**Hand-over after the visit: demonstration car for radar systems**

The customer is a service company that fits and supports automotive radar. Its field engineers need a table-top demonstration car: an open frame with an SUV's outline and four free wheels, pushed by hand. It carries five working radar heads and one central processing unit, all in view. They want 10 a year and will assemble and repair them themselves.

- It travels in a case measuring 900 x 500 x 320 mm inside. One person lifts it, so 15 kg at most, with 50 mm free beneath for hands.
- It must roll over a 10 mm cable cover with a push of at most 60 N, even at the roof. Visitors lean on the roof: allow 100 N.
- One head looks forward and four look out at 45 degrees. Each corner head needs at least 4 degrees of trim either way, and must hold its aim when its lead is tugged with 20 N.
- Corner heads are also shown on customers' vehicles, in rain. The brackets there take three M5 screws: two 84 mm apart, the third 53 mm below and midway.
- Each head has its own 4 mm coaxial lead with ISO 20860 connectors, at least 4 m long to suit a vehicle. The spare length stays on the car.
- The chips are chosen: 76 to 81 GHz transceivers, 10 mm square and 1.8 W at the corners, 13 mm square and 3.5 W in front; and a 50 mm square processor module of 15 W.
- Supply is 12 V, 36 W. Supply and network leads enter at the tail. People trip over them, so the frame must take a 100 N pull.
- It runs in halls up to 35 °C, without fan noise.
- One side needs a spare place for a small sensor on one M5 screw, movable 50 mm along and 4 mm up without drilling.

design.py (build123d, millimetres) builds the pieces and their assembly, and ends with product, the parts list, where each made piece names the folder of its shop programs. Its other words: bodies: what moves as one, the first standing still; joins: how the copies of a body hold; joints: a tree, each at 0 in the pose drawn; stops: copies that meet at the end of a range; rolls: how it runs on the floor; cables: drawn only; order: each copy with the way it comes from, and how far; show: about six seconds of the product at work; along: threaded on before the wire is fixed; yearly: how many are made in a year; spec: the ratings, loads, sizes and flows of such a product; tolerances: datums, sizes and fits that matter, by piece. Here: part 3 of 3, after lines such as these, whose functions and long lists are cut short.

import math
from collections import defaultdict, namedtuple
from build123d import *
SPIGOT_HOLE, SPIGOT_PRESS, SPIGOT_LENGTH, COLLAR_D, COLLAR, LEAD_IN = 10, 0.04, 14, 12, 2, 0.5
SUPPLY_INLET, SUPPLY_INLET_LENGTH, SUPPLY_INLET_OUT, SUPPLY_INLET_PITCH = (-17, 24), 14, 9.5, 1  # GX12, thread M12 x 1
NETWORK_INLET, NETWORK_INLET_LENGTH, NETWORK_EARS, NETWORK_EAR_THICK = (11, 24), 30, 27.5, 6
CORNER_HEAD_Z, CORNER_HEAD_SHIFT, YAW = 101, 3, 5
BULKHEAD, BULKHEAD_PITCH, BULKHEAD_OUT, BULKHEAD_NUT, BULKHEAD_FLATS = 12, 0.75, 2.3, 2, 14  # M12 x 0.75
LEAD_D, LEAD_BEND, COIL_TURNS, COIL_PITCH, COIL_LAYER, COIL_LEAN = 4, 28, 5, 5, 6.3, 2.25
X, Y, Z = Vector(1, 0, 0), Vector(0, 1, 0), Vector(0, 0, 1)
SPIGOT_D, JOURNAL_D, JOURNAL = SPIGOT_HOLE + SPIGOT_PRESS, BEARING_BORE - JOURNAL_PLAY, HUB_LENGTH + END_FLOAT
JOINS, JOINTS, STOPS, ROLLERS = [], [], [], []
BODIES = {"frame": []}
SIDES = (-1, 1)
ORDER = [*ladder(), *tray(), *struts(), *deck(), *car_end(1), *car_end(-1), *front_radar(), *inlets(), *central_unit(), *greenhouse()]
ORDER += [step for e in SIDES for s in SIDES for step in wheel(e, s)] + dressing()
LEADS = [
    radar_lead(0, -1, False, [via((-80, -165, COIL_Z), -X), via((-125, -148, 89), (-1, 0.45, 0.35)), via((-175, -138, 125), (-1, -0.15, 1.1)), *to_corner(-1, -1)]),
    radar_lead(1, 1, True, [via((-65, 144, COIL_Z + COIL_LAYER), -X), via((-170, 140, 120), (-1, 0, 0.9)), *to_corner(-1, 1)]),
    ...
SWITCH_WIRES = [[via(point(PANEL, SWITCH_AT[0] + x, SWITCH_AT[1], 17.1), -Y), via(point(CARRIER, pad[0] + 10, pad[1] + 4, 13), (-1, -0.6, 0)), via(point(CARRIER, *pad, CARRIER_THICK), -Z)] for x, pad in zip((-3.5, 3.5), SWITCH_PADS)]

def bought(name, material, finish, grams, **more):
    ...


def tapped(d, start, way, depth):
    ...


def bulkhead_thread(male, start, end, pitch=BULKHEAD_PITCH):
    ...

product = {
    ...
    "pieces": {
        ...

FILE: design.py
        "Radar plug": bought("FAKRA code Z cable plug with latch, 50 ohm, 1 A", "PA6", "#0f9aa0 plastic", 5),
        "Network socket": bought("RJ45 board socket with transformers, shielded, Wuerth 7499010121A", "brass", "nickel", 5),
        "Network plug": bought("RJ45 plug with latch and moulded boot", "PC", "black plastic", 4),
        "Network coupler": bought("RJ45 panel socket with two M3 ears, moulded onto its lead", "PVC", "black plastic", 12, threads=[tapped(3, X * (s * NETWORK_EARS / 2), Z, NETWORK_EAR_THICK) for s in SIDES]),
        "Supply socket": bought("DC barrel socket 5.5 x 2.5 for boards, 24 V 5 A", "PBT", "black plastic", 3),
        "Supply plug": bought("DC barrel plug 5.5 x 2.5, moulded, 5 A", "PVC", "black plastic", 5),
        "Supply coupler": bought("GX12 panel socket, 2 poles, screw-locked, 5 A", "zinc", "nickel", 6, threads=[bulkhead_thread(True, 0, SUPPLY_INLET_OUT, SUPPLY_INLET_PITCH)]),
        "Inlet nut": bought("bulkhead nut M12 x 1 x 2", "brass", "nickel", 1, threads=[bulkhead_thread(False, 0, BULKHEAD_NUT, SUPPLY_INLET_PITCH)]),
        "Processor": bought("processor module LGA 50 x 50: SoC with DSP, 4 GB LPDDR4, 32 GB eMMC, clock and sequenced converters, 5 V 15 W", "copper", "nickel", 15),
        "Corner transceiver": bought("77 GHz radar transceiver 4T4R, BGA 121, 10 x 10, 1.8 W", "epoxy", "black plastic", 0.3),
        "Front transceiver": bought("77 GHz radar transceiver 8T8R, BGA 225, 13 x 13, 3.5 W", "epoxy", "black plastic", 0.5),
        "Main switch": {"bought": "SWITCH rocker"},
        "Bar tape": bought("cloth harness tape 19", "fabric", "black fabric", 1, flexible=True),
        "Coil tape": bought("cloth harness tape 19, long turn", "fabric", "black fabric", 2, flexible=True),
        "Cable tie": bought("cable tie 3.6 x 140, nylon, 180 N", "PA6", "white plastic", 0.6, flexible=True),
        "Lead marker": bought("cable tag, shrink sleeve 4", "PVC", "white plastic", 0.2),
        "Table strap": bought("lashing strap 25 x 5000 with cam buckle, polyester, 2500 N", "fabric", "black fabric", 200),
        "Strap tie": bought("hook-and-loop cable tie 20 x 200", "fabric", "black fabric", 2, flexible=True),
        "Heat sign": bought("self-adhesive hot-surface sign ISO 7010 W017, side 30, polyester", "PET", "#f9a800 plastic", 0.2),
    },
    "tolerances": {"Stub axle": {"features": [{"at": [0, 0, -SPIGOT_LENGTH / 2], "d": SPIGOT_D, "size": "h6"}]}},  # the press fit alone keeps the axle in its block
    "bodies": BODIES,
    "joins": JOINS,
    "joints": JOINTS,  # a head's yaw is set by hand with its yaw screw slackened from below, and that screw then locks it
    "stops": STOPS,
    "rolls": {"along": [1, 0, 0], "wheels": ROLLERS},
    # Nothing is driven, so there is no motor, brake, encoder or stop button; on a slope the car needs chocks. The rocker switch cuts all power.
    # 12 V, 3 A: outside supply (100 W) > supply coupler at the tail > supply lead > supply socket > main switch (two wires) > 5 A fuse and suppressor diode, on the carrier board.
    # 12 V, 0.45 A at most to each radar head: resettable fuse, choke and two beads on the carrier board > core of its coaxial lead, with the shield as return; the same core brings the samples back.
    # 5 V, 3 A for the processor module and 3.3 V, 0.7 A for the unit's other chips come from two converters on the carrier board. The network lead takes the merged map to the coupler at the tail.
    # In each head a converter gives 3.8 V, 1.2 A at most; from that one linear regulator gives 3.3 V to the transceiver, and another to serialiser and flash.
    "cables": [{"d": LEAD_D, "finish": "black rubber", "through": way} for way in LEADS] + [{"d": 2, "finish": "red plastic", "through": way} for way in SWITCH_WIRES],
    "order": ORDER,
    "show": [
        {"move": {"roll": 450}, "seconds": 2},
        {"move": {joint["name"]: YAW for joint in JOINTS if "range" in joint}, "seconds": 0.7},
        {"move": {joint["name"]: -YAW for joint in JOINTS if "range" in joint}, "seconds": 0.9},
        {"move": {joint["name"]: 0 for joint in JOINTS if "range" in joint}, "seconds": 0.5},
        {"move": {"roll": 0}, "seconds": 2},
    ],
    "spec": {"size": [803, 434, 277], "grams": 12400, "volts": 12, "watts": 36},
}
